We make small precision mechanisms and sell them through robotics dealers to university and industrial research labs.
The labs want a right-hand, five-finger robot hand, human in shape and size, that handles objects made for people.

1. Volume is 3,000 hands a year. Dealers will sell at about 9,000 dollars, so our works cost must stay under 3,500.
2. We have six bench fitters, and can't fund a separate set of tools for each finger.
3. The hand has 21 joints, 16 of them driven independently. Each finger bends at least 75 degrees at the knuckle and 90 at the middle joint, and swings 8 degrees to either side. The thumb moves from beside the palm to facing the fingers.
4. Each driven movement crosses its whole range within 1.5 s, unloaded.
5. A fingertip presses with 15 N, the thumb tip with 14 N.
6. The robot's stop button cuts the supply. The hand must not drop what it holds.
7. Fingertips get knocked from behind. They should give a little to a 5 N knock, yet stay firm in a grip.
8. Each of the five tips reports where and how hard it is touched.
9. Mass is at most 1,200 g. Length from mounting face to fingertip is at most 260 mm. The palm, without the thumb, is at most 115 mm wide and 55 mm thick.
10. The arm offers four M3 screws on a 38 mm circle, a 20 mm centring boss up to 1.8 mm high, and a 3 mm pin 14.5 mm from the centre, on the palm side. One central XT30 (2+2) plug brings 24 V and CAN. The hand may draw 43 W.
11. It works in dry, indoor labs.
12. A dealer must be able to replace a damaged finger at a bench, with hand tools, in 30 minutes.

**Design reasoning**

**What 15 N at a fingertip costs**

The fingertip works 95 mm above the knuckle and 53 mm above the middle joint. So 15 N asks 15 × 95 = 1.43 N m at the knuckle and 15 × 53 = 0.80 N m at the middle joint. The straight thumb is 124 mm long from root pivot to tip contact, and 14 N asks 1.74 N m there. About the thumb's rotation axis the reach grows to some 142 mm, which makes 2.0 N m.

**Where sixteen motors go**

Motors in the fingers would need no linkage. But a finger needs three, and a 10 mm gear motor of useful force is 34 mm long. The first phalanx, with 42 mm between its joints, has room for one at most, and the middle phalanx, with 31 mm, for none. Tendons from the palm are light, but they stretch, and a dealer who swaps a finger would have to tension them. I put the finger motors in the palm and drive rigid links through lead screws.

Each finger gets three motors: two of 10 mm side by side, and one of 12 mm behind them. The front pair with a 1 mm gap sets a module width of 21 mm and a finger pitch of 21.5 mm. With 12 mm motors in front, the pitch would be 25.5 mm and the palm about 117 mm wide, over the limit of 115. Three motors in file from front to back would add 13 mm to a palm of 46 mm, and break the limit of 55.

**One finger, four times**

Separate tools for each finger are ruled out, so all four fingers are one module. The index and ring modules sit 4 mm lower than the middle one, and the little finger 8 mm lower. Each small finger piece is then made 12,000 times a year or more. That volume pays for metal injection moulding of the stainless steel phalanges, cranks and links, where milling each would strain the cost aim.

**A knuckle that bends and swings on two screws**

Two links hold ball ends on a cross axle, 9 mm in front of the knuckle axis. Both sliders moving down bend the finger. Moving against each other, they swing it.

The alternative is one motor for bending and one for swing. A 10 mm motor gives 3.15 mN m × 19 × 0.81 / 0.236 N mm per newton = 205 N, of which I estimate 178 N is left after guide friction. The middle joint's link also pulls with 190 N (1.03 N m, worked out below, on a lever of 5.4 mm). It passes 3.3 mm behind the knuckle axis and adds 0.63 N m, so the knuckle needs 2.06 N m, or 229 N at 9 mm. One slider can't give that; two give 356 N. The lever is shortest with the finger straight, so this is the worst place.

**Reaching past the knuckle**

The 12 mm motor pulls a centre link to a bell crank on the cross axle. A rod goes on from there to the middle phalanx. I estimate 405 N at the slider. With the finger straight the lever is about 5.4 mm, which gives 2.2 N m. The joint needs 1.03 there: 0.80 from the fingertip's force, and 15 × 22 × 3.37 / 4.73 = 235 N mm from the link that bends the tip. Fully curled, the lever falls to 2.5 mm and gives 1.0 N m, but the tip then lies closer and asks only about 0.6.

The rod carries up to 600 N on 3 mm pins: 600 / (3 × 2.45) = 82 MPa in the bores that turn on them, and 600 / (3 × 1.85) = 108 MPa in the pressed ones. The crank's input pin lies 8.6 mm from the knuckle axis, so bending the knuckle also moves the middle joint, by less than 3 mm at the slider. The controller corrects this.

**Tips that follow, and give one way**

Each fingertip is coupled to the joint before it by a pair of parallel links, which saves five motors. The links' pin sits in a slot. A grip and a small spring press it on the slot's metal end; an NBR cushion fills the other end and yields to a knock from behind.

**A thumb on a turntable**

The thumb stands on a disc whose drum runs in two thin 25 × 32 × 4 mm bearings. A worm and a 50-tooth bronze wheel turn it: 4 mN m × 42 × 0.81 × 50 × 0.43 = 2.9 N m against 2.0. A spur gear would need a brake to hold without current.

A brushless 20 mm motor behind the drum, with its screw inside it, lifts the thumb through 90 degrees. I estimate 430 N on a lever of at least 4.9 mm, which gives 2.1 N m against 14 × 124 = 1.7 at the longest reach from the hinge. Two 10 mm motors in the thumb housing drive the root and middle joints with about 312 N each. The root's lever is never under 9.7 mm, which gives 3.0 N m. The middle joint's is never under 5.2 mm, which gives 1.6 N m against about 14 × (55.5 + 0.9 × 24) = 1.1, as the coupled tip adds to it.

**Holding on when the supply is cut**

Ball screws would waste less, but they run backwards under load and would need fifteen brakes. Plain M3 × 0.5 spindles have a lead angle of 3.4 degrees, the worm 4.8, and both lock by friction: they pass an estimated 0.5 / (6.28 × 0.236) = 34% and 43% of the work put in, and a screw runs back only above about 50%. They also suit the cost aim and the 43 W, since a held grip draws no motor current. Bronze sliders run on the hardened spindles and on 3 mm guide rods.

**How the rest is made**

- Palm frame, drive frames and bearing retainer are investment cast in A356. Their holes are then cut in jigs, and their seats are milled. Milling from solid would waste most of the block.
- Palm shells and most covers are die cast in A380, with draft, and painted.
- Flat links are blanked from 1.21 mm stainless strip, and both eyes reamed in one jig.
- The wrist flange and the thumb frame are milled and the drum turned, all in 7075. The thumb frame does waste most of its block, but it needs the strength.
- Pads are pressed in silicone.

Motors with spindles, bearings, rod ends, dowels, screws and the 6 × 12 cell touch films are bought.

**Leads that live with moving joints**

Every finger module has its own driver board, and one ribbon joins it to the main board. The bus plug fits no motor socket on the driver board. Touch leads lie in loose turns under the finger covers. The thumb's leads pass through a slot in the disc, roll in a loop behind it, and enter the palm through a lined window.

**Building it and opening it again**

Bearings, retainer, worm and wheel go into the palm frame first, then the wrist flange with its gap pad and the main board. Finished finger modules come in from behind onto two dowels each, and are screwed from the front. The palm shell and its pad follow. The finished thumb is pushed into its bearings from the front. The back shell closes the hand.

To change a finger, the dealer takes out four screws and the back shell, peels off the palm pad, undoes two M2.5 screws through holes in the palm shell, and unplugs the ribbon.

**Check against the brief**

1. Cost: not costed; that must be done against the 3,500 dollars before release. One finger design, moulded steel pieces, cast frames and plain screws without brakes serve it.
2. Tools and labour: one set of finger tools, met. Fitting time is to be tested.
3. Joints: 21 with 16 driven, met. Knuckle 85.9 and middle joint 101.9 degrees, met. Thumb lift of 90 degrees, met. A finger swings 10 degrees to either side if its neighbours move out of its way. A finger that swings alone meets its neighbour at about 5 degrees (7.1 mm of gap at 84 mm), so the 8 degrees are missed there. The controller therefore swings the neighbour 4 degrees along. Will that do for the labs? If not, the modules must be fanned by 2 degrees from one to the next. About their motors' ends, 77.5 mm below, that spreads the knuckles to 24.2 mm and the palm to about 109, where parallel fingers would need 27 and about 117.
4. Speed: met. The slowest is the thumb root, 48.5 / 41 = 1.2 s.
5. Tip forces: met by calculation at the shortest levers, for each tip alone. Four fingers on the thumb are capped at 7.5 N each, but those 30 N together are still over twice the 14 N asked of the thumb.
6. Holding without current: to be tested, above all the worm under vibration.
7. Knock: to be tested.
8. Touch: films are on all five tips, but that they report place and force isn't shown yet. Their resolution under the pads is to be tested. They end 2 to 3 mm short of the contact points used above, so they may have to move up.
9. Mass: missed. I estimate four fingers at 83 g, the thumb at 150, its disc at 105 and the palm at 715, together about 1,300 g. To shed 100 g, shells, housings and covers must change from A380 to fibre-filled nylon, about half as heavy. They weigh some 200 g, so nothing is left over for thicker walls; the saving and the loss of stiffness have to be worked out. Length 235 mm, palm about 101 × 46 mm: met.
10. Mounting and plug: four M3 threads on a 38 mm circle, a 20 mm recess 2 mm deep, a 3 mm pin hole 14.5 mm from the centre on the palm side and a central XT30 (2+2) socket, met. The draw is limited to 24 × 1.8 = 43 W. At that load I expect the main board's converter to lose some 3.4 W. Air alone would take that from the board's 21 cm² only at 3.4 / (10 × 0.0021) = 160 K above its surroundings, beyond the limits of its parts. So a gap pad of 5.5 × 9.5 mm leads the heat across 2 mm to the wrist flange, with a drop of 3.4 × 2 / (0.006 × 52) = 22 K. Forty holes of 0.3 mm under the converter, each plated with 0.022 mm² of copper, bring it through the board, with a drop of another 3.4 × 1.6 / (0.39 × 40 × 0.022) = 16 K. A sensor beside the converter cuts the current at 90 °C. Sustained full load is still missed: all 43 W end as heat, and the hand's skin, about 0.07 m², would shed them only at 43 / (10 × 0.07) = 61 K above the room. That could burn whoever touches it, so the controllers hold the mean draw over two minutes to 20 W, which warms the skin by 20 / (10 × 0.07) = 29 K. In a room at 25 °C that makes 54 °C, and bare metal can burn at 51 °C within a minute. So the limit must come down to 10 × 0.07 × 26 = 18 W, unless the arm takes the rest. How much the arm carries off through the flange has to be worked out.
11. Dry labs: met. The joints are open and greased, with no seals.
12. Finger change: possible with hand tools; the 30 minutes are to be tested.

Other weak spots stay open. The thumb frame's aluminium eyes, which hold the tip links' pins, reach an estimated 170 MPa at the current limit. Cast in A356, which yields at 200, they would have too little margin, and less current in the thumb wouldn't give it, as a finger can still press on the locked thumb. So the thumb frame is milled from 7075, which yields above 450. Even that would yield under four fingers at their limit, 4 × 15 × 356 × 9 / 2060 = 93 N, over three times the thumb's own force, so the controllers cap what they press on it together at 30 N, or 7.5 N a finger. The thumb's own limit is at least 14 × 1.6 / 1.1 = 20 N, so the eyes then bear 170 × 30 / 20 = 255 MPa at most. That leaves out fatigue and the pins' press fit of some 0.02 mm, which have to be worked out. Only 0.1 mm separates the thumb frame from the bosses of its housings, so the tolerances there must still be added up. The die castings' draft and shut-offs still need the toolmaker's check.

The model below doesn't have the lighter covers or the 18 W limit yet. Its release waits for them, for the costing, and for the labs' answer on the neighbour's swing, as fanned modules would change the palm.

design.py (build123d, millimetres) builds the pieces and their assembly, and ends with product, the parts list, where each made piece names the folder of its shop programs. Its other words: bodies: what moves as one, the first standing still; joins: how the copies of a body hold; cables: drawn only; order: each copy with the way it comes from, and how far; show: about six seconds of the product at work; stands: false if it is held, hung or bolted down; mounted: what a wall, door or bench holds; yearly: how many are made in a year; spec: the ratings, loads, sizes and flows of such a product; tolerances: datums, sizes and fits that matter, by piece. Part 1 of 4:

FILE: design.py
"""Five-finger linkage hand, right, short wrist: 16 motors, 21 joints."""
import math
from bisect import bisect
from functools import cache
from itertools import accumulate

from build123d import *


# ---------------------------------------------------------------- fits
PIN, AXLE, KNUCKLE_PIN = 2, 3, 4        # hardened dowels, m6
PRESS, RUN, LEAD_IN = -0.02, 0.03, 0.3  # a reamed hole against its dowel, and the chamfer at its mouth
PLAY = 0.1                              # between the faces of two links
BOND = 0.05                             # glue line under a pad

# ---------------------------------------------------------------- fingers
# A finger's own frame: origin where swing and knuckle axes cross, y to its back, z along it. Pivots are (y, z).
PITCH, KNUCKLE_Y, MIDDLE_KNUCKLE_Z = 21.5, -1.5, 136.5
SETBACKS = (8, 4, 0, 4)                 # little, ring, middle, index
FINGERS = ("little", "ring", "middle", "index")
SWING, BEND, CURL = 10, 85.9, 101.9
PIP, DIP, FINGERTIP = (-2.5, 42), (-4.5, 73), (3, 95)
BALL_AXIS, BALL_X, BALL_D, NECK_D, AXLE_HALF = (-9, 11.3), 7.1, 2.94, 1.9, 9.4
CRANK_IN, CRANK_KNEE, CRANK_OUT = (4.2, 7.5), (2, 12), (-3, 27)
ROD_EYE = (-7.2, 46.2)
TIP_LINK_ROOT, TIP_LINK_END, TIP_LINK_BOW = (-6.4, 39.7), (-0.4, 69.4), 1.2
CUSHION = 1.2                           # rubber behind the link's pin: a fingertip gives to a knock on its back, and grips on metal
SPRING_EYE, SPRING_X, TIP_SPRING = (1, 65.2), -0.9, (3.3, 0.3)      # outside and wire: its hook goes round the joint's pin
BOSS_ROOT = (-4.5, 64.5, 60)            # the thick floor under the rod's boss: its back, its end, and where the boss's rib falls off
HALF, SEAM, BACK, COVER_FLAT, COVER_WALL = 7.5, 7, 11, 4.5, 1.3
FIRST_FRONT, MIDDLE_FRONT = -9, -8      # faces of the pads
PAD, PAD_HALF, PAD_CORNER, SEAT_HALF, WALL = 1.2, 7.65, 4, 6.6, 1.2
RIB_PITCH, GROOVE, GROOVE_DEPTH = 1, 0.4, 0.3
FIRST_PAD, MIDDLE_PAD, PAD_SIDE = (17.7, 38.2), (45.6, 69.8), -2.5
FIRST_WINDOW, MIDDLE_WINDOW, TIP_WINDOW = 33.8, 54.9, 68.8
TIP_SLOT, OIL_HOLE = (10, 1.8), (0.8, 1.7)      # the window under the tip joint's barrel; the size of the hole in the rod's eye, and its place below the pin, on the slack side
ROD_PIN, ROD_EYE_R, BOSS_EYE_R, EYE_FLARE = 3, 2.6, 2.7, 5      # both pivots of the rod, which pulls with up to 600 N; its eyes flare over that length
KNUCKLE_EAR, PIP_EAR, BARREL_R, EYE_R, SEAM_GAP = 4, 3.3, 2.3, 1.9, 0.2
TONGUE, BOSS_HALF, LINK_LANE, STRIP = 1.3, 2.4, 2.7, 1.21      # lanes across the middle joint, from the centre out
EAR_LANE, FIRST_INNER, KNUCKLE_INNER, MIDDLE_INNER, LUG_HALF = 4, 5.5, 5.9, 5.6, 1.5
HUB_HALF, BARREL_HALF, ARM_LANE, ROD_HALF = 1.9, 4.4, 3.1, BOSS_HALF
FIRST_SEAM, MIDDLE_SEAM, COVER_ROOT = 42.5, 71.5, 9.5
FIRST_SCREW, MIDDLE_SCREW, TIP_SCREW = (3.3, 27), (1.7, 62), (4.5, 79)      # (x, z), (x, z), (y, z)
COVER_BOSS_Y, HEAD_SUNK, TIP_SCREW_X = 5.2, 0.2, 7.3
TIP_ROWS = [(70, 7.4, -7.8, 11, 1.5), (78, 7.4, -8, 10.8, 1.5), (84, 7.2, -7, 10.5, 2.3), (88, 6.9, -5.2, 10.3, 3.2), (92.5, 6.3, -2.2, 10, 4.4),
            (95, 5.3, 0, 9.6, 5.2), (96.9, 3.8, 2.6, 8.8, 5.9), (97.9, 2, 4.6, 7.8, 6.3), (98.3, 0.5, 6.1, 6.9, 6.5)]      # z, half width, front, back, widest line
TIP_PAD_EDGE = [(-12, 78.4), (-1.2, 78.4, 2), (2.2, 88, 10), (5.2, 94.7, 3), (13, 94.7), (13, 101), (-12, 101)]
TIP_HOLLOWS = {5.4: [(-0.2, 70), (20, 70), (20, 85), (3, 85), (-0.2, 77)], 3.4: [(-0.2, 77), (20, 77), (20, 92), (3.5, 92), (-3, 79.5)]}      # by half width
LEAD_WAY, TIP_LEAD_Z, LEAD_BUSH = (-3.4, -2), (80, 82), (-4.4, 3, 0.7)      # for the touch film's lead; front, length and bore of its bush
FILM, FILM_FOOT, FILM_SLOPE = (9.6, 14.4, 0.3), (-5.8, 79.6), 28      # 6 x 12 touch cells
NAIL = (4.6, 81, 0.2)                   # half width, foot, depth

# ---------------------------------------------------------------- knuckle links and screw drives
LINK_HALF, LINK_DEPTH, FORK_HALF, SIDE_FORK, LINK_FOOT = 1.95, 2.3, 2.6, (2.9, 3.1), -9
CAP_FOOT, CAP_SCREWS, LINK_MARK = 1.9, (7.7, 4), (5.7, -2.3)
CENTRE_LINK, CRANK_FORK, CRANK_ROOM = 27.5, (1.8, 3), 0.5
ROD_END_R, ROD_END_BALL, ROD_END_NECK, SLIDER_EYE = 2.8, 1.5, 3.6, (3, 3, 4.5)      # ring, half width of the ball, neck; thread, neck and shank of those on the sliders
ROD_END_SEAT = 1.98                     # the radius of a rod end's lined seat, 0.01 over its ball's
DRIVES = ((-5.5, -2), (0, 8), (5.5, -2))      # (x, y) of the three spindles
REACH, GUIDE, GUIDE_D = 7, 5.5, 3       # a slider's pin before its spindle, its guide rod behind
NUT_Z, SLIDER_HALF = (-9.5, -3), 2.5    # a slider's foot and the top of its nose, from the link's pin
SIDE_TOPS, CENTRE_TOPS = (0, 0), (2.5, 8)      # the tops of its nut and of its sleeve on the guide rod
MOTOR_D, BEND_MOTOR_D, MOTOR_L, NOSE_D, NOSE_L, FINE = 10, 12, 34, 5, 3.5, 0.5
SPINDLE_D, SPINDLE_PITCH, LONG_SPINDLE, SHORT_SPINDLE = 3, 0.5, 30, 22      # M3, one start: at 3.4 degrees it locks itself
DECK, DECK_HALF, FRAME_BACK = (-43.5, -39.5), 10.5, 18.1      # the motor plate of a drive frame
SPOT_FACE = (0.4, 0.5)                  # a motor's milled seat: its depth, and how much wider it is than the motor
TOP_LUG, CENTRE_LUG, FRAME_RIB = (-7.1, -5.2), (-10.4, -7.1), (3, 5.4)      # the lugs hold the guide rods' ends, and the top ones stop the side sliders for homing
LUG_R, LUG_BEVEL = 2.5, 0.4             # a top lug's nose falls off under the first phalanx's ear, which dips as the finger swings
LONG_GUIDE, SHORT_GUIDE = 38, 35
TAB_Y, TAB_HALF, TAB_SCREWS, TAB_DOWELS = (-10, -7.3), 6, (-41.5, -50.5), (6.5, -41.5)
YOKE_ARM, YOKE_BAR, YOKE_R, YOKE_D, YOKE_COLLAR = 3.2, (5.7, 8), 3.5, 7, (4.5, 6.5)
POST_HALF, POST_TOP, POST_CORNER, POST_FOOT = 7, 6.4, 3, -12      # the block round the swing bush; it runs out into the channel at its foot
POST_RELIEF = (5.1, 2.5, 1)             # on its shoulders, for the first phalanx as it leans back: inner edge, foot and depth
YOKE_ROOM = YOKE_R + 2.5                # so far up, the first phalanx is widened for it: it is clear to 18 degrees back, and a finger finds its zero at 12.8
YOKE_PLAY = 0.15                        # on each side, between faces that stay as sintered
BUSH, JOURNAL = (7, 9, 10), 6.96        # ISO 3547 wrapped bush, steel with PTFE, for a 9 H7 bore; the yoke's shaft in it
CLIP = (5, 0.7, 11)                     # DIN 6799 size 5: groove, thickness, outside
DRIVER, DRIVER_Y, DRIVER_TOP, DRIVER_HOLES = (21, 33, 1.2), 14.4, -44.1, (8, 2.6)      # driver board
TOUCH_SOCKET, BUS_SOCKET, MOTOR_SOCKETS = (0, -3.5), (-5.1, -16.4), ((5.1, -29.8), (5.1, -17), (-5.1, -29.8))      # on it; the middle one is for a 12 mm motor
BOARD_PAD, BOARD_PAD_Y = (6, 8, 0.5), -25.5      # under the board, on the 12 mm motor: it takes the push of the plugs
SOCKET_HIGH = 1.6                       # Molex Pico-EZmate with its plug in; the wires leave along the board
BUS_SOCKET_HIGH = 1.75                  # Hirose DF52, a driver board's bus socket, which no motor's plug fits

# ---------------------------------------------------------------- palm
# z, x0, x1, front, back, and how square the front and the back are. The shells part at y = 0.
PALM_ROWS = [(-1, -29.4, 29.4, -21.7, 21.7, 2.1, 2.1), (3, -29.7, 29.6, -21.4, 21.5, 2.1, 2.1), (7.5, -32, 31.3, -20.8, 21.2, 2.2, 2.2), (11, -36.2, 33.7, -20.5, 21, 2.5, 2.4),
             (15, -41.2, 38.2, -20.5, 21, 3, 2.8), (21, -44.8, 43.2, -20.7, 21.3, 3.8, 3.3), (31, -48.1, 46.4, -21, 22, 4.8, 3.8), (46, -50.1, 48.1, -21, 22.7, 5.2, 4),
             (63, -50.7, 48.8, -21, 23.3, 5.4, 4.2), (83, -49.8, 48.1, -21, 23.3, 5.8, 4.4), (105, -47.9, 47, -21, 23.3, 7.5, 4.8), (127, -45.7, 45.4, -21, 23.3, 11, 5),
             (150, -43.6, 44, -21, 23.3, 11, 5)]
SHELL, DRAFT, RECESS = 1.6, 1.5, 0.4
PALM_RIM = [(-50, 130), (-38, 120.2, 8), (-26, 120.2, 9), (-17.4, 124.5, 9), (-6, 124.5, 14), (4.4, 128.7, 12), (14.6, 128.7, 11), (24.5, 123.6, 11), (38.5, 123.6, 8), (49, 134)]
BACK_RIM = [(-50, 132), (-11, 147.6, 108), (25, 147.6, 52), (49, 133.2)]
RIM_RAMPS = ((-1, 126.7), (1, 129.5))   # side, and the height at which the back shell's rim leaves the seam
PALM_PAD = [(11, 112.2), (-6, 111.4), (-22.5, 109.5), (-34.5, 106.5), (-40, 102.4), (-42.7, 96), (-43.9, 80), (-44.5, 62), (-44.1, 43.5), (-42.4, 31.3), (-38, 23.8), (-28.5, 20.9),
            (-18.7, 23.8), (-13.8, 31.3), (-12.6, 40.4), (-9, 49.5), (0, 57.7), (11.5, 60.3), (22.5, 58.1), (32, 53.5), (39, 53), (42.3, 59), (43, 74), (42.6, 90), (41.5, 100.4), (37.7, 106.9), (28.5, 110.6)]
PAD_BORDER, PAD_FLOOR, PAD_TOP, PALM_RIB, PALM_RIB_R, PALM_RIB_X = 2.4, 0.8, 1.2, (1.2, 0.75), 170, 11
BACK_PAD_X, BACK_PAD_Z, BACK_RIB = 31, (41, 113), (2.8, 1.1, 35)      # inner edge; foot and top; pitch, groove and slant of the ribs
OVAL, FLANGE_TOP = (27.2, 18.6, 15), 9  # the collar's seat: half width, half depth, radius at its ends
COLLAR_SCREW, COLLAR_ANGLE, SCREW_SUNK = (21.3, 15.6, 5.3), 55, 0.3
SIDE_SCREW, SIDE_SCREW_X = (4, 95.5), (-48.7, 47.4)
PALM_SCREWS, KEY_HOLE = ((-21.5, 78), (21.5, 78)), 5      # under the pad, as are the ways to the modules' screws
MOUNT_CIRCLE, PILOT, MOUNT_PIN, PLUG = 38, (20, 2), (0, -14.5), (14, 6, 9.5)      # for the arm: four M3, a 20 H7 recess and a 3 H7 pin hole; XT30 (2+2) socket
FOOT_X, FOOT_SCREW_Y, FOOT_DOWEL_Y, FOOT_SEAT = 21, -4, 2.3, 4.5
PLUG_PINS, PIN_PLAY = ((4.6, 1, 0.6), (4.6, -1, 0.6), (1, 0, 2), (-4, 0, 2)), 0.2      # CAN low, CAN high, ground, plus
PLATE_Y, RAILS, LEG = (-14.8, -11.8), ((-47.7, -43.1), (43.1, 46)), (-24.5, -21.5)      # palm frame
MODULE_SEAT, LEG_RIB = (8.5, 5.3, 5.5, 15), (-5, 25, 44)      # half width and length of a seat's bar and stem; back, foot and top of the ribs before the disc's motor
RAIL_Z, RAIL_TIPS, PLATE_RIBS = (78, 86), (-46.6, 45.4), ((5, 16, 27), 2.5, -18, 57)      # the ribs' places, width, front and foot
MAIN_BOARD_Z, MAIN_BOARD_T, MAIN_HOLES = 11, 1.6, ((-13.4, -7.4), (13.4, -7.4), (0, 14.4))
HEAT_PAD = (5.5, 9.5), (13.75, 0.25)    # between the main board, under its converter, and the wrist flange: size and place
BUS_SOCKETS = [(10.2 * k, 8.4, -1 if abs(k) == 2 else 1) for k in range(-2, 3)]      # on the main board: x, y, and 1 if it opens toward the palm, -1 toward the back
LIFT_SOCKETS = ((7.6, 14.5), (-8, 14.5))      # for windings and Hall sensors; they open toward the back

# ---------------------------------------------------------------- thumb
DISC, DISC_R, DOME_Y, DISC_BACK = (11.5, 35.5), 20.2, -25.7, -18.5
ROTATION, LIFT, ROOT_BEND, MIDDLE_BEND = (-28, 48), (0, 90), (-8, 40.5), (-20, 49.3)
THUMB_Y, HINGE_R, HINGE_HALF, HINGE_LUG = -37, 3.8, 5.2, (3.2, 7.7)
SLOT, SLOT_BEVEL, WINDOW = (6.7, -15.3, 1.8), (0.5, -24.1, 18), (-8.4, -2.3, 4.4)      # cable slot: half length, height, radius; its bevel's width, depth and slope; window for the lift links
HINGE_FLAT = (-3, 3.9)                  # on the barrel, where the lift links pass: place and half length
LEVER, LIFT_LINK, THUMB_LINK = (-5, -5), 22.6, 17
MODULE, TEETH, WORM_D, BACKLASH = 0.6, 50, 7.2, 0.05      # one start; normal module
WORM_ANGLE, WORM_Y, WHEEL_WIDTH = 130, 1.8, 3.8      # where the worm meets its wheel
WHEEL_RIM = 15.8                        # the wheel's outside radius, beside its throat
WORM_Z, WORM_HUB, WORM_PIN = (-4.5, 4, 8.2), 5.6, (6.2, 1, 5)      # along the worm from there: its end, its thread's and its hub's; place and size of its spring pin
WORM_LUGS, WORM_BUSH, WORM_POST = ((-8.5, -5.5, 3.4), (8.6, 12.6, 4.2)), (3, 4.5, 3), (14.4, 1.7, 8.2)      # from, to, radius; ISO 3547; place, radius and top of the driver's posts
THIN_BEARING, BEARING_Y, DRUM_BORE, SHOULDER_R, NIP = (25, 32, 4), -14, 18, 13.6, 0.3      # 6705; the lid stands NIP off the drum, and so clamps the inner rings
LID_Y, LID_ROOM, LID_SINK = (-6, -2), 12.9, (4.1, 2.1)      # the lid's floor, the radius of its recess for the lift motor, and its screws' counterbores
LID_PILOT, GUIDE_BOSS, GUIDE_SUNK = 1, (2.8, -22.8), 0.6      # the lid's pilot in the inner ring; radius and top of the disc's boss for the lift's guide rod, and the rod's end under the motor
DRUM_SCREWS, DRUM_DOWELS = (10.75, (0, 120, 240)), (10.75, (60, 300))
GUIDE_SLOT = 3.4                        # the length of the lid's slot, whose flanks carry the end of the lift's guide rod
TURNED_ZONE, CAST_ZONE = 0.025, 0.04    # position tolerances of the reamed holes in drum and lid, and in the disc
RETAINER, RETAINER_SCREWS, LUG_SCREW = (14.9, 2.3, 2.6), (19.3, (-40, 75, 190)), (25.5, 5.5)      # bore, thickness, radius of its ears; screws, in the worm's frame
RETAINER_DOWEL, RING_NIP = (19.8, -1), 0.01      # the retainer sits on the frame; its spigot is so much longer than the room over the outer rings, and clamps them
SEAT_BOSS_R, SEAT_RIB, SEAT_RIBS = 2.3, 1.2, (LUG_SCREW, (21, -7), (20.5, 10.4))      # the frame's bosses and ribs under it: radius, half width, and the ribs' ends, two under the worm's lugs
STOP_LUG, LEAD_WINDOW = (15.2, 17.8, 3, -20.2), ((-9.5, 22), (-4.5, 18.5), 2.3)      # radii, width and front of the frame's homing lug; the frame's window for the thumb's leads
LINER = 0.5                             # silicone round the thumb's leads in the disc's slot and the frame's window
LIFT_DRIVE, LIFT_MOTOR, THUMB_SPINDLE, LIFT_GUIDE, THUMB_GUIDE = -2.3, (20, 21), 16.5, 23, 22
ROOT, ROOT_EYE, BRACKET_HOLE = (18.5, 4.5), (7, 7.4), (8.2, -0.5)      # from the disc's centre
CORED = 2.5                             # the bracket's two long bores as moulded
# Thumb links have frames like a finger's: x along the pins, y to the back, z along the link.
HOUSING_ANGLE, HOUSING_LENGTH, MIDDLE_ANGLE, TIP_ANGLE = 43.3, 68.5, 56, 80
HOUSING = [(-18.4, 7.6, 8), (0.6, -9.8, 10), (15.6, 1.8, 14), (17.9, 42, 200), (16.5, 72.5, 12), (10.2, 84.5, 6), (-13.6, 72, 6), (-18, 33, 200)]
HOUSING_MOUTH = [(-20, 60.9), (-14, 63), (-4.5, 63, 8), (12, 79.4), (20, 79.4), (20, 95), (-20, 95)]
HOUSING_HALF, HOUSING_EDGE, HOUSING_WALL, HOUSING_EAR, HOUSING_SCREW = 12, 4.8, 1.5, (7.2, 8.7, 10.4), (-0.7, 62.4)
HOUSING_PAD, HOUSING_RIB = [(-22, 13.2), (-8.1, 13.2, 4), (-8.1, 54.5, 4), (-22, 59)], (1.6, 0.6, 62)
ROOT_DRIVE, MIDDLE_DRIVE, NUT_PIN, NUT_HALF = (-7.5, 26.3), (7.2, 40.3), 3.2, 3      # spindle's y and motor's face
GUIDE_BAR = 1.8                         # across the thumb's frame, at a guide rod's far end
THUMB_HALF, THUMB_FRONT, THUMB_SEAM, THUMB_BACK, THUMB_PAD_SIDE, GUARD_R = 8.5, -8.4, 5.5, 9.5, 1.5, 13.3
THUMB_DIP, THUMB_LINK_END, THUMB_LINK_ROOT, THUMB_LEVER = (2.1, 31.5), (-3.9, 30.3), (5.3, 3.3), (6, -3.1)
DRIVE_LANE, THUMB_LINK_LANE, PLATE_LANE, THUMB_INNER, ROOT_AXLE = 2.55, 4, (5.3, 6.9), 6.3, 4
THUMB_STUB, FRAME_EYE_R, THUMB_LINK_FOOT = 3, 3.2, 2.6      # the tip links' pins, which overhang from the frame's aluminium plates, and the eyes round them
THUMB_SCREW, THUMB_NAIL_SCREW = (1.7, 17), (2.3, 9)
THUMB_PEG, ROOT_PEG, PEG_HEAD, THUMB_SPRING_X, THUMB_SPRING = (3, -3.6), (-3, 3.6), 1, -2.7, (2, 0.25)      # the spring's pegs on the tip and on the middle phalanx
THUMB_ROWS = [(-5, 8.5, -9.5, 8.4, 1.5), (2, 8.5, -9.5, 8.2, 1.5), (8, 8.5, -9.2, 7.8, 1.8), (14, 8.2, -7.2, 8, 2.6), (20, 7.3, -3.9, 8.5, 3.6), (24.5, 5.7, 0, 8.8, 4.8),
              (27, 3.6, 3, 8.6, 5.8), (28.1, 1.7, 5, 8, 6.4), (28.5, 0.4, 6.3, 7.1, 6.7)]
THUMB_PAD_EDGE = [(-12, 7), (-1.5, 13, 6), (1.8, 20, 8), (12, 27), (12, 31), (-12, 31)]
THUMB_HOLLOWS = {6.3: [(-4, 5), (20, 5), (20, 14), (0.8, 14), (-4, 8.5)], 3.4: [(-4, 8), (20, 8), (20, 20), (2.5, 20), (-4, 11)]}
THUMB_LEAD_Z, LINK_ROOM, EAR_ROOM, LIP_ROOM = (11.5, 13.5), 5.7, 3.7, 6.3
THUMB_FILM, THUMB_NAIL, THUMB_NAIL_SEAM, THUMBTIP = ((-6.6, 10.5), 36), (5, 10, 0.2), (4.8, 0.7, 21.4), (0, 24)


# ================================================================ sketching
def outline(*corners):
    """A sketch through corners (u, v), or (u, v, radius) where they are rounded."""
    stops = []
    for before, corner, after in zip(corners[-1:] + corners[:-1], corners, corners[1:] + corners[:1]):
        p = Vector(corner[:2])
        if len(corner) == 2:
            stops.append((p,))
            continue
        a, b = (Vector(before[:2]) - p).normalized(), (Vector(after[:2]) - p).normalized()
        half, r = math.acos(a.dot(b)) / 2, corner[2]
        stops.append((p + a * (r / math.tan(half)), p + (a + b).normalized() * (r / math.sin(half) - r), p + b * (r / math.tan(half))))
    return chained(stops)


def hull(*circles):
    """The sketch that a band round circles (u, v, radius) encloses; they are listed anticlockwise."""
    normals = [math.atan2(b[1] - a[1], b[0] - a[0]) - math.acos((a[2] - b[2]) / math.dist(a[:2], b[:2])) for a, b in zip(circles, circles[1:] + circles[:1])]
    stops = []
    for (u, v, r), come, go in zip(circles, normals[-1:] + normals[:-1], normals):
        sweep = (go - come) % math.tau
        stops.append(tuple(Vector(u + r * math.cos(t), v + r * math.sin(t)) for t in (come, come + sweep / 2, come + sweep)))
    return chained(stops)


def chained(stops):
    """A sketch of corners and three-point arcs, with lines between them."""
    with BuildSketch() as sketch:
        with BuildLine():
            for stop, following in zip(stops, stops[1:] + stops[:1]):
                if len(stop) == 3:
                    ThreePointArc(*stop)
                if (stop[-1] - following[0]).length > 1e-6:
                    Line(stop[-1], following[0])
        make_face()
    return sketch.sketch


def disc(centre, radius):
    with BuildSketch() as sketch:
        with Locations(tuple(centre)):
            Circle(radius)
    return sketch.sketch


def span(u0, u1, v0, v1, radius=0):
    """A rectangle by its limits."""
    return outline(*[(u, v, radius) if radius else (u, v) for u, v in ((u0, v0), (u1, v0), (u1, v1), (u0, v1))])


def slot(length, width):
    """A slot along u, about the origin."""
    with BuildSketch() as sketch:
        SlotOverall(length, width)
    return sketch.sketch


def both_sides(*corners):
    """A sketch that is symmetric about u = 0, from the corners of its right half."""
    return outline(*corners, *[(-u, *rest) for u, *rest in reversed(corners) if u])


def smooth(*points):
    """A sketch inside one closed curve."""
    with BuildSketch() as sketch:
        with BuildLine():
            Spline(*points, periodic=True)
        make_face()
    return sketch.sketch


def along_x(sketch, x0, x1, mode=Mode.ADD):
    """Extrudes a sketch drawn in (y, z)."""
    return extrude(Plane.YZ.offset(x0) * sketch, x1 - x0, dir=(1, 0, 0), mode=mode)


def cheeks(sketch, x0, x1, mode=Mode.ADD):
    """Extrudes a sketch drawn in (y, z) on both sides of the middle."""
    along_x(sketch, x0, x1, mode)
    along_x(sketch, -x1, -x0, mode)


def along_y(sketch, y0, y1, mode=Mode.ADD):
    """Extrudes a sketch drawn in (x, z)."""
    return extrude(Plane.XZ.offset(-y0) * sketch, y1 - y0, dir=(0, 1, 0), mode=mode)


def along_z(sketch, z0, z1, mode=Mode.ADD):
    """Extrudes a sketch drawn in (x, y)."""
    return extrude(Plane.XY.offset(z0) * sketch, z1 - z0, dir=(0, 0, 1), mode=mode)


def turned(*corners, at=(0, 0, 0), along=(0, 0, 1), mode=Mode.ADD):
    """Revolves corners (radius, height) about the axis through at."""
    plane = Plane(at, z_dir=along)
    return revolve(Plane(at, x_dir=plane.x_dir, z_dir=-plane.y_dir) * outline(*corners), Axis(at, along), mode=mode)


def drafted(sketch, y0, y1, draft=2, mode=Mode.ADD):
    """A boss on a die casting: a sketch in (x, z) that narrows from y0 to y1."""
    plane = Plane.XZ.offset(-y0)
    face = (plane * sketch).face()
    return extrude(face if face.normal_at().Y * (y1 - y0) > 0 else -face, abs(y1 - y0), taper=draft, mode=mode)


def swung(point, about, degrees):
    """A point of a plane, turned about another."""
    (u, v), a = (point[0] - about[0], point[1] - about[1]), math.radians(degrees)
    return about[0] + u * math.cos(a) - v * math.sin(a), about[1] + u * math.sin(a) + v * math.cos(a)


def heading(a, b):
    return math.degrees(math.atan2(b[1] - a[1], b[0] - a[0]))


def toward(a, b, distance):
    return swung((a[0] + distance, a[1]), a, heading(a, b))


def steps(first, last, pitch):
    return [first + k * pitch for k in range(int((last - first) / pitch + 1e-6) + 1)]


# ================================================================ holes
COARSE = {1.6: 0.35, 2: 0.4, 2.5: 0.45, 3: 0.5, 4: 0.7}


def plain(at, along, d, depth, countersink=None):
    return {"at": at, "along": along, "d": d, "depth": depth, **({"countersink": countersink} if countersink else {})}


def reamed(at, along, d, depth, lead_in=LEAD_IN):
    return {**plain(at, along, round(d - 0.2, 1), depth, lead_in and round(d + 2 * lead_in, 1)), "ream": round(d, 2)}


def tapped(at, along, d, depth, pitch=None):
    """depth: of the thread; the drill goes two pitches further."""
    lead = pitch or COARSE[d]
    return {"at": at, "along": along, "d": round(d - lead, 2), "depth": round(depth + 2 * lead, 2), "tap": d, "tap_depth": depth, **({"pitch": pitch} if pitch else {})}


def pivot(point, half, d, lead_in=LEAD_IN):
    """A reamed hole along x, through a width of twice half."""
    return reamed((half, *point), (-1, 0, 0), d, 2 * half + 1.5, lead_in)


def drill(holes):
    """Cuts holes into the part that is being built; threads stand at their major diameter."""
    for h in holes:
        r, depth = h.get("ream", h["d"]) / 2, h["depth"]
        wall = [(h["tap"] / 2, -0.5), (h["tap"] / 2, h["tap_depth"]), (r, h["tap_depth"])] if "tap" in h else [(r, -0.5)]
        if "countersink" in h:
            over = 0.05 if "ream" in h else 1
            wall = [(h["countersink"] / 2 + over, -over), (r, h["countersink"] / 2 - r)]
        turned((0, wall[0][1]), *wall, (r, depth), (0, depth + 0.6 * r), at=h["at"], along=h["along"], mode=Mode.SUBTRACT)


# ================================================================ lofts
def section(z, x0, x1, y0, y1, mid, front, back, draft, count):
    """The outline at height z: x0 to x1 wide at y = mid, y0 to y1 deep. front, back: 2 is an ellipse, 6 nearly square."""
    x, half, edges = (x0 + x1) / 2, (x1 - x0) / 2, []
    for deep, power in ((y0 - mid, front), (y1 - mid, back)):
        lean = math.tan(math.radians(draft)) * abs(deep)
        turns = [k * math.pi / 600 for k in range(601)]
        rise = [math.sin(t) ** (2 / power) if 0 < k < 600 else 0 for k, t in enumerate(turns)]
        fine = [Vector(x + (half - lean * r) * math.copysign(abs(math.cos(t)) ** (2 / power), math.cos(t)), mid + deep * r, z) for t, r in zip(turns, rise)]
        run = [0, *accumulate((b - a).length for a, b in zip(fine, fine[1:]))]
        spots = [(bisect(run, s := run[-1] * k / count) - 1, s) for k in range(1, count)]
        points = [fine[0], *(fine[i] + (fine[i + 1] - fine[i]) * ((s - run[i]) / (run[i + 1] - run[i])) for i, s in spots), fine[-1]]
        ways = [Vector(-lean, way * deep, 0).normalized() * (run[-1] / count) for way in (1, -1)]
        edges.append(Edge.make_spline(points, ways, parameters=list(range(count + 1)), scale=False))
    return Wire(edges)


def even(rows, count):
    """Rows at even steps, on curves that pass through the given ones and never overshoot them."""
    gaps = [math.hypot(b[0] - a[0], max(abs(v - u) for u, v in zip(a[1:5], b[1:5]))) for a, b in zip(rows, rows[1:])]
    rates = [[(v - u) / h for u, v in zip(a, b)] for a, b, h in zip(rows, rows[1:], gaps)]
    slopes = [rates[0], *([2 * p * q / (p + q) if p * q > 0 else 0 for p, q in zip(a, b)] for a, b in zip(rates, rates[1:])), rates[-1]]
    out = []
    for i in range(count):
        s, k = i * sum(gaps) / (count - 1), 0
        while k < len(gaps) - 1 and s > gaps[k]:
            s, k = s - gaps[k], k + 1
        t, h = s / gaps[k], gaps[k]
        out.append([(1 + 2 * t) * (1 - t) ** 2 * a + t * (1 - t) ** 2 * h * p + t * t * (3 - 2 * t) * b + t * t * (t - 1) * h * q
                    for a, b, p, q in zip(rows[k], rows[k + 1], slopes[k], slopes[k + 1])])
    return out


def tip_skin(rows, under=0.0):
    """A fingertip's outer body, or the floor of its grooves so far under it."""
    rows = [(z - under / 2, -max(half - under, 0.3), max(half - under, 0.3), min(front + under, mid - 0.3), max(back - under, mid + 0.3), mid, 3, 2.8) for z, half, front, back, mid in rows]
    return Solid.make_loft([section(*row, 0, 10) for row in even(rows, 14)])


HOLES = {}      # what is drilled, reamed and tapped into each piece


# ================================================================ phalanges, covers and pads
def trough(half, front, corner, back=SEAM):
    """A phalanx's section: square toward its cover, round toward the palm."""
    return both_sides((half, front, corner), (half, back))


def phalanx(front, pad_zone, side, inner, half=HALF, seam=SEAM):
    """Starts a phalanx: a channel, open to the back, stepped in for its pad and cut to its side outline."""
    seat = half - (HALF - SEAT_HALF)
    along_z(trough(half, front + 0.3, PAD_CORNER - 0.2, seam), -10, 80)
    along_x(pad_zone, -10, 10, Mode.SUBTRACT)
    along_z(trough(seat, front + PAD, PAD_CORNER - PAD, seam), -10, 80)
    along_x(side, -10, 10, Mode.INTERSECT)
    along_z(trough(inner, front + PAD + WALL, 1.8, seam + 1), -10, 80, Mode.SUBTRACT)


def ribbed_pad(front, zone, ribs, side, half=HALF):
    """Starts a pad that wraps the front of a phalanx, with grooves across it from ribs[0] to ribs[1]."""
    outer, seat = half + PAD_HALF - HALF, half - (HALF - SEAT_HALF)
    along_z(trough(outer, front, PAD_CORNER), -10, 80)
    groove = span(-10, 10, front - 1, side - 1.2) - trough(outer - GROOVE_DEPTH, front + GROOVE_DEPTH, PAD_CORNER - GROOVE_DEPTH)
    extrude([(Plane.XY.offset(z) * groove).face() for z in steps(*ribs, RIB_PITCH)], GROOVE, dir=(0, 0, 1), mode=Mode.SUBTRACT)
    along_x(zone, -10, 10, Mode.INTERSECT)
    along_z(trough(seat + BOND, front + PAD - BOND, PAD_CORNER - PAD + BOND, SEAM + 1), -10, 80, Mode.SUBTRACT)


def cover_section(half=HALF, seam=SEAM, back=BACK, under=0.0):
    """A back cover's section: a flat between two chamfers. under: the same, so far inside."""
    if under:
        return both_sides((half - 1.5 * under + 0.5, seam - 0.6), (half - (HALF - COVER_FLAT) - under / 3, back - under, 1.5))
    return both_sides((half, seam), (half - 0.05, seam + 1.1, 1.5), (half - (HALF - COVER_FLAT), back, 2.5))


def cover_reach(foot, top):
    """A cover's limits, seen from the side; its foot has draft."""
    return outline((SEAM, foot), (SEAM + 7, foot + 0.2), (SEAM + 7, top), (SEAM, top))


def cover_fittings(inner, lips, screw, seam=SEAM, back=BACK):
    """Two lips that locate a cover between the walls, and the boss for its screw."""
    cheeks(span(seam - 0.6, seam + 2.6, *lips), inner - PLAY - 1.2, inner - PLAY)
    cheeks(span(seam, seam + 1.4, *lips), inner - PLAY - 0.5, inner + 0.9)
    drafted(disc(screw, 2), back - 1, seam - (SEAM - COVER_BOSS_Y), 3)


def cover_screw_hole(screw, front):
    return plain((screw[0], front + PAD, screw[1]), (0, 1, 0), 1.8, 2.5, 3 + 2 * HEAD_SUNK)


def cover_thread(screw, seam=SEAM):
    return tapped((screw[0], seam - (SEAM - COVER_BOSS_Y), screw[1]), (0, 1, 0), 1.6, 3.8)


def mitre(y, way):
    """The height at depth y of the slope that lets the middle joint close; way: -1 on the first phalanx, 1 on the middle one."""
    return y, PIP[1] + way * (0.4 + (PIP[0] - y) * math.tan(math.radians(CURL / 2)))


HOLES["first_phalanx"] = [pivot((0, 0), HALF, KNUCKLE_PIN + RUN), pivot(BALL_AXIS, BARREL_HALF, AXLE + PRESS), pivot(PIP, FIRST_INNER, PIN + RUN),
                          pivot(TIP_LINK_ROOT, FIRST_INNER, PIN + PRESS), cover_screw_hole(FIRST_SCREW, FIRST_FRONT)]


def make_first_phalanx(drilled=True):
    link_room = BALL_AXIS[1] + 3.6
    side = outline((-KNUCKLE_EAR, -KNUCKLE_EAR, KNUCKLE_EAR - 0.1), (SEAM, -KNUCKLE_EAR, 6.5), (SEAM, FIRST_SEAM - SEAM_GAP), (PIP[0], PIP[1] - SEAM_GAP),
                   mitre(PIP[0] - 1, -1), mitre(-10, -1), (-10, link_room), (-4.7, link_room, 1), (-4.7, 7, 3), (-KNUCKLE_EAR, 3, 3))
    with BuildPart() as part:
        phalanx(FIRST_FRONT, span(-12, PAD_SIDE, FIRST_PAD[0], 45, 0.8), side - disc(PIP, PIP_EAR + 0.25), FIRST_INNER)
        along_y(span(-KNUCKLE_INNER, KNUCKLE_INNER, -10, YOKE_ROOM), -10, 10, Mode.SUBTRACT)
        along_y(span(-ARM_LANE, ARM_LANE, 0, FIRST_PAD[0]), -10, 0, Mode.SUBTRACT)      # window over the barrel
        along_y(span(-EAR_LANE, EAR_LANE, FIRST_WINDOW - 1.2, 45, 1.2), -10, 0, Mode.SUBTRACT)      # window for the rod
        cheeks(disc(BALL_AXIS, BARREL_R), HUB_HALF + PLAY, BARREL_HALF)      # the barrel, parted for the crank's hub
        cheeks(outline((BALL_AXIS[0] - 1, 12.8), (BALL_AXIS[0] + 2, 10.3), (-3.5, 16, 2), (-6.8, 21), (-7.2, 15.5)), ARM_LANE, BARREL_HALF)      # arms of the barrel
        cheeks(outline((-6.5, link_room), (-4.2, link_room), (-3.7, 16.4), (-6.5, 20.5)), BARREL_HALF, FIRST_INNER)
        cheeks(hull((*PIP, 3.6), (*TIP_LINK_ROOT, EYE_R), (-5.8, 32, 1.2), (-1, 33, 3)) + span(-7.1, -1, 30, 33), EAR_LANE, FIRST_INNER)      # ears of the middle joint
        drill(HOLES["first_phalanx"] * drilled)
    return part.part


HOLES["first_cover"] = [cover_thread(FIRST_SCREW)]


def make_first_cover(drilled=True):
    flare = FIRST_PAD[0]
    with BuildPart() as part:
        loft([Plane.XY.offset(COVER_ROOT) * cover_section(back=BACK + 1.2), Plane.XY.offset(flare) * cover_section()])
        along_z(cover_section(), flare, FIRST_SEAM - SEAM_GAP)
        along_z(cover_section(under=COVER_WALL), 0, 50, Mode.SUBTRACT)
        along_x(cover_reach(COVER_ROOT, 50), -10, 10, Mode.INTERSECT)
        cover_fittings(FIRST_INNER, (11, 40), FIRST_SCREW)
        drill(HOLES["first_cover"] * drilled)
    return part.part


def make_first_pad():
    with BuildPart() as part:
        zone = outline((-10, FIRST_PAD[0] + BOND), (PAD_SIDE - BOND, FIRST_PAD[0] + BOND, 1), (PAD_SIDE - BOND, FIRST_PAD[1]), (-5.2, FIRST_PAD[1]), mitre(-10, -1))
        ribbed_pad(FIRST_FRONT, zone, (FIRST_PAD[0] + 1.2, FIRST_WINDOW - 1.6), PAD_SIDE)
        along_y(span(-6.1, 6.1, FIRST_WINDOW, 50, 2.8), -10, 0, Mode.SUBTRACT)
    return part.part


HOLES["middle_phalanx"] = [pivot(PIP, HALF, PIN + PRESS), pivot(DIP, HALF, PIN + PRESS), pivot(ROD_EYE, BOSS_HALF, ROD_PIN + PRESS, LEAD_IN / 2), cover_screw_hole(MIDDLE_SCREW, MIDDLE_FRONT)]


def make_middle_phalanx(drilled=True):
    seat, (floor, floor_end, rib_end) = MIDDLE_FRONT + PAD, BOSS_ROOT
    side = outline((PIP[0], PIP[1] + SEAM_GAP), (SEAM, FIRST_SEAM + SEAM_GAP), (SEAM, MIDDLE_SEAM - SEAM_GAP), (DIP[0], DIP[1] - SEAM_GAP), (seat, DIP[1]),
                   (seat, MIDDLE_PAD[1]), (-10, MIDDLE_PAD[1]), mitre(-10, 1), mitre(PIP[0] - 1, 1))
    with BuildPart() as part:
        phalanx(MIDDLE_FRONT, span(-12, PAD_SIDE, *MIDDLE_PAD, 0.8), side + disc(PIP, PIP_EAR) + disc(DIP, BARREL_R), MIDDLE_INNER)
        along_x(outline((seat + 1, MIDDLE_WINDOW - 2.5), (floor, MIDDLE_WINDOW - 2.5), (floor, floor_end, 2), (seat + 1, floor_end + 2.5)), -MIDDLE_INNER, MIDDLE_INNER)
        along_y(span(-MIDDLE_INNER, MIDDLE_INNER, 30, MIDDLE_WINDOW, 2.5), -10, 0, Mode.SUBTRACT)      # window round the boss
        along_x(hull((*ROD_EYE, 2.1), (-4.6, 53.5, 1.9), (seat + 0.8, 59, 0.6)) - span(-12, seat, MIDDLE_WINDOW - 0.1, 62), -BOSS_HALF, BOSS_HALF)      # boss for the rod
        along_x(hull((*ROD_EYE, BOSS_EYE_R), (-4.6, 53, 1.7)), -BOSS_HALF, BOSS_HALF)      # its eye
        along_x(outline((seat + 1, 53.5), (-2.7, 53.5), (-2.7, rib_end, 4), (seat + 1, floor_end + 2)), -BOSS_HALF, MIDDLE_SCREW[0] - 1.1)      # its rib, beside the cover's screw
        along_x(span(-12, 0, 40, ROD_EYE[1] + ROD_EYE_R + 0.3), -TONGUE - PLAY, TONGUE + PLAY, Mode.SUBTRACT)
        along_x(hull((*DIP, BARREL_R), (seat + 0.7, 69.3, 0.5)), -MIDDLE_INNER, MIDDLE_INNER)      # barrel of the tip joint
        along_x(span(-10, 0, TIP_WINDOW, 80), -LUG_HALF - PLAY, LUG_HALF + PLAY, Mode.SUBTRACT)
        along_y(Pos(0, TIP_WINDOW + TIP_SLOT[1] / 2) * slot(*TIP_SLOT), -10, 0, Mode.SUBTRACT)      # window under the barrel
        drill(HOLES["middle_phalanx"] * drilled)
    return part.part


HOLES["middle_cover"] = [cover_thread(MIDDLE_SCREW)]


def make_middle_cover(drilled=True):
    with BuildPart() as part:
        along_z(cover_section(), FIRST_SEAM + SEAM_GAP, MIDDLE_SEAM - SEAM_GAP)
        along_z(cover_section(under=COVER_WALL), 0, 80, Mode.SUBTRACT)
        along_x(cover_reach(FIRST_SEAM + SEAM_GAP, 80), -10, 10, Mode.INTERSECT)
        cover_fittings(MIDDLE_INNER, (46, 68), MIDDLE_SCREW)
        drill(HOLES["middle_cover"] * drilled)
    return part.part


def make_middle_pad():
    low, high = MIDDLE_PAD[0] + BOND, MIDDLE_PAD[1] - BOND
    with BuildPart() as part:
        zone = outline((-5.1, low), (PAD_SIDE - BOND, low, 1), (PAD_SIDE - BOND, high, 1), (-10, high), (-10, 64), (MIDDLE_FRONT + 0.6, MIDDLE_WINDOW), mitre(-7, 1))
        ribbed_pad(MIDDLE_FRONT, zone, (MIDDLE_WINDOW + 3.2, TIP_WINDOW - 1.4), PAD_SIDE)
        along_y(span(-6.1, 6.1, 30, MIDDLE_WINDOW, 3.2), -10, 0, Mode.SUBTRACT)
        along_y(hull((-2, TIP_WINDOW + 5, 5), (2, TIP_WINDOW + 5, 5)), -10, 0, Mode.SUBTRACT)
    return part.part

@cache
def fingertip(under=0.0):
    return tip_skin(TIP_ROWS, under)


def film_plane(foot, slope):
    """The seat of a touch film: its normal points out through the pad."""
    return Plane((0, *foot), x_dir=(1, 0, 0), z_dir=(0, -math.cos(math.radians(slope)), math.sin(math.radians(slope))))


def film_seat(foot, slope, over=0.0, top=0.0, mode=Mode.ADD):
    """The raised seat under a touch film; over and top make it wider and higher."""
    plane = film_plane(foot, slope)
    seat = extrude(plane.offset(top) * span(-FILM[0] / 2 - over, FILM[0] / 2 + over, -over, FILM[1] + over, 2.5 + over), 5 + top, dir=-plane.z_dir, mode=Mode.PRIVATE)
    add(seat, mode=mode)


def tip_grooves(floor, centre, angles):
    """Cuts grooves down to floor; they fan out from a point behind the fingertip."""
    blades = Sketch([outline(*[swung((centre[0] - r, centre[1] + w), centre, -a) for r, w in ((45, 0), (14, 0), (14, GROOVE), (45, GROOVE))]).face() for a in angles])
    along_x(blades, -10, 10, Mode.SUBTRACT)
    add(floor)


def tip_hollow(hollows, lead_z):
    """Cuts the stepped hollow behind a fingertip's pad, and the way to it from the touch film."""
    for half, corners in hollows.items():
        along_x(outline(*corners), -half, half, Mode.SUBTRACT)
    along_y(span(*LEAD_WAY, *lead_z), -9, 0, Mode.SUBTRACT)


def cushion_end(pin, pivot_point):
    """The end of a tip link pin's slot that holds the cushion. A grip and the spring press the pin against the other end."""
    return swung(toward(pin, pivot_point, CUSHION), pin, 90)


def make_tip_cushion():
    with BuildPart() as part:
        along_x(hull((0, 0.6, 1.05), (0, CUSHION, 1.05)) - disc((0, 0), PIN / 2) - span(-2, 2, -2, 0.65), -LUG_HALF, LUG_HALF)
    return part.part


def tip_side():
    """Where the fingertip ends toward the middle phalanx."""
    return outline((-12, 76.6), (DIP[0], 76.6), (DIP[0], DIP[1] + SEAM_GAP), (SEAM, MIDDLE_SEAM + SEAM_GAP), (13, MIDDLE_SEAM + SEAM_GAP), (13, 101), (-12, 101))


HOLES["tip_phalanx"] = [pivot(DIP, LUG_HALF, PIN + RUN), plain((TIP_SCREW_X, *TIP_SCREW), (-1, 0, 0), 1.8, 3, 3 + 2 * HEAD_SUNK)]


def make_tip_phalanx(drilled=True):
    slot_end = cushion_end(TIP_LINK_END, DIP)
    with BuildPart() as part:
        add(fingertip())
        along_x(outline(*TIP_PAD_EDGE), -10, 10, Mode.SUBTRACT)
        film_seat(FILM_FOOT, FILM_SLOPE)
        along_x(tip_side() - disc(DIP, BARREL_R + 0.25) - span(SEAM, 14, 60, 102), -10, 10, Mode.INTERSECT)
        tip_hollow(TIP_HOLLOWS, TIP_LEAD_Z)
        along_x(hull((*DIP, BARREL_R), (*slot_end, 2), (*TIP_LINK_END, 2), (-1.3, 75.7, 1), (-4.5, 76.4, 1)), -LUG_HALF, LUG_HALF)
        along_x(hull((*slot_end, 1.05), (*TIP_LINK_END, 1.05)), -2, 2, Mode.SUBTRACT)      # slot for the link's pin and its cushion
        along_x(hull((*SPRING_EYE, 0.9), (*toward(TIP_LINK_END, SPRING_EYE, 1.6), 0.45)) - disc(SPRING_EYE, 0.4), -LUG_HALF, 0)      # the spring's eye
        drill(HOLES["tip_phalanx"] * drilled)
    return part.part


def nail(skin, half, foot, depth, seam):
    """The shallow field of a nail on a fingertip's back."""
    add(along_y(span(-half, half, foot, foot + 40, half - 0.6), seam + 0.8, seam + 10, Mode.PRIVATE) - skin.moved(Location((0, -depth, 0))), mode=Mode.SUBTRACT)


HOLES["nail_cover"] = [tapped((5.2, *TIP_SCREW), (-1, 0, 0), 1.6, 4.4)]


def make_nail_cover(drilled=True):
    with BuildPart() as part:
        add(fingertip())
        along_x(span(SEAM, 14, MIDDLE_SEAM + SEAM_GAP, 94.6), -10, 10, Mode.INTERSECT)
        nail(fingertip(), *NAIL, SEAM)
        drafted(span(2, 5.3, TIP_SCREW[1] - 2.1, TIP_SCREW[1] + 2.1, 0.6), SEAM, TIP_SCREW[0] - 1.9, 1.5)      # lug for the side screw
        along_y(span(-5.3, -4, 74, 84), SEAM - 1.2, SEAM)      # lip
        drill(HOLES["nail_cover"] * drilled)
    return part.part


def make_tip_pad():
    with BuildPart() as part:
        add(fingertip())
        tip_grooves(fingertip(GROOVE_DEPTH), (22, 75), steps(9, 51, 2.1))
        along_x(Pos(-BOND / 2, BOND / 2) * outline(*TIP_PAD_EDGE), -10, 10, Mode.INTERSECT)
        film_seat(FILM_FOOT, FILM_SLOPE, BOND, FILM[2], Mode.SUBTRACT)
    return part.part


def make_lead_bush():
    """Lines the way of a touch film's lead, which is bonded into it."""
    front, length, bore = LEAD_BUSH
    with BuildPart() as part:
        along_y(span(*LEAD_WAY, 0, TIP_LEAD_Z[1] - TIP_LEAD_Z[0]) - disc((sum(LEAD_WAY) / 2, 1), bore / 2), front, front + length)
    return part.part


def make_touch_film():
    with BuildPart() as part:
        along_z(span(-FILM[0] / 2, FILM[0] / 2, 0, FILM[1], 2.5), 0, FILM[2])
    return part.part


# ================================================================ finger links
def strip_outline(length, bow=0.0, head=EYE_R, foot=EYE_R):
    """A flat link from the origin along x; its middle is bowed toward -y."""
    if not bow:
        return hull((0, 0, foot), (length, 0, head))
    r, waist = EYE_R, 1.4
    return outline((-r, 0.1 - r, r - 0.1), (length / 2, -bow - waist, 20), (length + r, 0.1 - r, r - 0.1), (length + r, r + 0.2, r - 0.1), (length / 2, waist - bow, 20), (-r, r + 0.2, r - 0.1))


def strip_holes(length, first, second):
    return [reamed((x, 0, STRIP), (0, 0, -1), d, STRIP + 1.5, LEAD_IN / 2) for x, d in ((0, first), (length, second))]


TIP_LINK = math.dist(TIP_LINK_ROOT, TIP_LINK_END)
STRIPS = {"tip_link": (TIP_LINK, TIP_LINK_BOW)}      # the sizes of each flat link
HOLES["tip_link"] = strip_holes(TIP_LINK, PIN + RUN, PIN + PRESS)


def flat_link(name):
    with BuildPart() as part:
        along_z(strip_outline(*STRIPS[name]), 0, STRIP)
        drill(HOLES[name])
    return part.part


def make_tip_link():
    return flat_link("tip_link")


SPRING_ENDS = toward(PIP, SPRING_EYE, PIN / 2), toward(SPRING_EYE, PIP, 0.9)


def coil(length, outside, wire):
    with BuildPart() as part:
        along_z(disc((0, 0), outside / 2) - disc((0, 0), outside / 2 - wire), 0, length)
    return part.part


def make_tip_spring():
    return coil(math.dist(*SPRING_ENDS), *TIP_SPRING)


HOLES["bell_crank"] = [pivot(BALL_AXIS, HUB_HALF, AXLE + RUN), pivot(CRANK_OUT, TONGUE, ROD_PIN + RUN, LEAD_IN / 2), pivot(CRANK_IN, CRANK_FORK[1], PIN + PRESS)]


def crank_room():
    """The room of the centre link in the crank's fork; it runs out under the arm."""
    top = CRANK_IN[1] + ROD_END_R + CRANK_ROOM
    return outline((-7, 0), (8, 0), (8, top), (-2.5, top), (-7, BALL_AXIS[1] - BARREL_R))


def make_bell_crank(drilled=True):
    with BuildPart() as part:
        along_x(hull((*BALL_AXIS, BARREL_R), (*CRANK_KNEE, 2.2)) - crank_room(), -HUB_HALF, HUB_HALF)
        along_x(hull((CRANK_KNEE[0] - 3.5, CRANK_KNEE[1] + 1, 1), (*CRANK_KNEE, 2.2), (*CRANK_OUT, ROD_EYE_R)), -TONGUE, TONGUE)
        along_x(hull((*CRANK_IN, 1.9), (*CRANK_KNEE, 2.3)), -CRANK_FORK[1], CRANK_FORK[1])      # leg
        along_x(crank_room(), -CRANK_FORK[0], CRANK_FORK[0], Mode.SUBTRACT)      # fork for the rod end
        drill(HOLES["bell_crank"] * drilled)
    return part.part


ROD = math.dist(CRANK_OUT, ROD_EYE)
HOLES["pull_rod"] = [pivot((0, 0), ROD_HALF, ROD_PIN + PRESS, LEAD_IN / 2), pivot((0, ROD), TONGUE, ROD_PIN + RUN, LEAD_IN / 2)]


def make_pull_rod(drilled=True):
    shoulder = ROD - 7.6
    with BuildPart() as part:
        along_x(span(-1.3, 1.3, 0, shoulder) + hull((0, 0, ROD_EYE_R), (0, EYE_FLARE, 1.2)), -ROD_HALF, ROD_HALF)
        along_x(span(-1.3, 1.3, shoulder, ROD) + hull((0, ROD, ROD_EYE_R), (0, ROD - EYE_FLARE, 1.2)), -TONGUE, TONGUE)
        along_y(span(-TONGUE - PLAY, TONGUE + PLAY, -4, 4, 0.6), -3, 3, Mode.SUBTRACT)      # fork for the crank
        along_y(hull((0, 7, 1.3), (0, shoulder - 2.2, 1.3)), -2, -0.4, Mode.SUBTRACT)      # flute
        along_y(disc((0, ROD - OIL_HOLE[1]), OIL_HOLE[0] / 2), -3, 0, Mode.SUBTRACT)      # oil hole
        drill(HOLES["pull_rod"] * drilled)
    return part.part


def ball_axle_outline():
    """Half of the axle's outline as (radius, z): the shank, a neck, the ball's arc by three points, and the stub."""
    r, neck = BALL_D / 2, NECK_D / 2
    cut = math.sqrt(r * r - neck * neck)
    return [((AXLE / 2, BARREL_HALF),), ((neck, BARREL_HALF + 0.9),), ((neck, BALL_X - cut), (r, BALL_X), (neck, BALL_X + cut)), ((neck, AXLE_HALF - 0.2),), ((neck - 0.2, AXLE_HALF),)]


def make_ball_axle():
    """Pressed into both halves of the barrel, which its balls pass; the crank turns on its middle."""
    half = ball_axle_outline()
    stops = [((0, -AXLE_HALF),), *[tuple((r, -z) for r, z in reversed(stop)) for stop in reversed(half)], *half, ((0, AXLE_HALF),)]
    with BuildPart() as part:
        revolve(Plane.XZ * chained([tuple(map(Vector, stop)) for stop in stops]), Axis.Z)
    return part.part


SOCKET_R = (BALL_D + RUN) / 2


def socket(x, stock=0.0):
    """A ball's seat, which is ball-milled; it is flared to both sides for the necks."""
    at = (x, *BALL_AXIS)
    add(Solid.make_sphere(SOCKET_R - stock).moved(Location(at, (0, 90, 0))), mode=Mode.SUBTRACT)
    turned((0, -2.2), (1.8, -2.2), (1.25, -0.75), (1.25, 0.75), (1.8, 2.2), (0, 2.2), at=at, along=(1, 0, 0), mode=Mode.SUBTRACT)


def link_head():
    y, z = BALL_AXIS
    return outline((y - LINK_DEPTH, -12), (y + LINK_DEPTH, -12), (y + LINK_DEPTH, z + 2.5, 1.8), (y - LINK_DEPTH, z + 2.5, 1.8))


def side_link_holes(side):
    x = DRIVES[2][0]
    return [reamed((side * (x + SIDE_FORK[1]), BALL_AXIS[0], LINK_FOOT), (-side, 0, 0), PIN + PRESS, 7.5),
            *[tapped((side * BALL_X, BALL_AXIS[0], z), (0, 1, 0), 1.6, LINK_DEPTH + 0.8) for z in CAP_SCREWS]]


HOLES["right_link"], HOLES["left_link"] = side_link_holes(1), side_link_holes(-1)


def side_link_blank(stock):
    """The link on the thumb's side of a knuckle, before it is drilled."""
    (y, top), x, inner, outer = BALL_AXIS, DRIVES[2][0], BALL_X - LINK_HALF, BALL_X + LINK_HALF
    with BuildPart() as part:
        along_y(outline((x - SIDE_FORK[0], -12), (x + SIDE_FORK[1], -12), (x + SIDE_FORK[1], -5.5, 6), (7.8, -1.8, 2), (outer, 0, 2), (outer, top + 3), (inner, top + 3),
                        (inner, 0.2, 2), (3.3, -2.4, 4), (x - SIDE_FORK[0], -6, 8)), y - 3, y + 3)
        along_x(outline((y - LINK_DEPTH, top + 2.5), (y - LINK_DEPTH, -3, 5), (y - 1.8, LINK_FOOT - 1.9, 1.6), (y + 1.8, LINK_FOOT - 1.9, 1.6), (y + 1.8, -1), (y + LINK_DEPTH, 1.5),
                        (y + LINK_DEPTH, top + 2.5, 1.8)), 0, 10, Mode.INTERSECT)
        along_x(span(y - 3, y, CAP_FOOT - PLAY, top + 3), 0, 10, Mode.SUBTRACT)      # seat of the cap
        along_y(span(x - ROD_END_BALL - PLAY, x + ROD_END_BALL + PLAY, -13, LINK_FOOT + ROD_END_R + 0.3), y - 3, y + 3, Mode.SUBTRACT)
        along_y(disc(LINK_MARK, 1.4), y - 3, y - LINK_DEPTH + 0.2, Mode.SUBTRACT)      # ejector pad
        socket(BALL_X, stock)
    return part.part


def make_right_link(drilled=True, stock=0.0):
    with BuildPart() as part:
        add(side_link_blank(stock))
        drill(HOLES["right_link"] * drilled)
    return part.part


def make_left_link(drilled=True, stock=0.0):
    with BuildPart() as part:
        add(mirror(side_link_blank(stock), Plane.YZ, mode=Mode.PRIVATE))
        drill(HOLES["left_link"] * drilled)
    return part.part


HOLES["link_cap"] = [plain((0, BALL_AXIS[0] - LINK_DEPTH, z), (0, 1, 0), 1.7, 3.2, 3) for z in CAP_SCREWS]


def make_link_cap(drilled=True, stock=0.0):
    with BuildPart() as part:
        along_x(link_head() & span(-15, BALL_AXIS[0], CAP_FOOT, 20), -LINK_HALF, LINK_HALF)
        socket(0, stock)
        drill(HOLES["link_cap"] * drilled)
    return part.part


HOLES["centre_link"] = [pivot((0, -CENTRE_LINK), FORK_HALF, PIN + PRESS), tapped((0, 0, -ROD_END_NECK), (0, 0, -1), 2, 4.8)]


def make_centre_link(drilled=True):
    with BuildPart() as part:
        along_x(span(-1.8, 1.8, -CENTRE_LINK, -ROD_END_NECK) + disc((0, -CENTRE_LINK), EYE_R), -FORK_HALF, FORK_HALF)
        along_y(both_sides((FORK_HALF, -32), (FORK_HALF, -21), (1.6, -16, 5), (1.6, -7.6, 3), (2.3, -ROD_END_NECK)), -3, 3, Mode.INTERSECT)      # waist, clear of the yoke
        along_y(span(-ROD_END_BALL - PLAY, ROD_END_BALL + PLAY, -32, ROD_END_R + 0.3 - CENTRE_LINK), -3, 3, Mode.SUBTRACT)
        for z in (-8.2, -14.8):      # ejector pads
            along_y(disc((0, z), 1.2), -2, -1.7, Mode.SUBTRACT)
        drill(HOLES["centre_link"] * drilled)
    return part.part


def slider_holes(nut, sleeve):
    return [tapped((0, 0, nut), (0, 0, -1), SPINDLE_D, nut - NUT_Z[0] + 1.2), reamed((0, GUIDE, sleeve), (0, 0, -1), GUIDE_D + RUN, sleeve - NUT_Z[0] + 1.5),
            tapped((0, -REACH, NUT_Z[1]), (0, 0, -1), SLIDER_EYE[0], 7.7)]


HOLES["slider"], HOLES["centre_slider"] = slider_holes(*SIDE_TOPS), slider_holes(*CENTRE_TOPS)
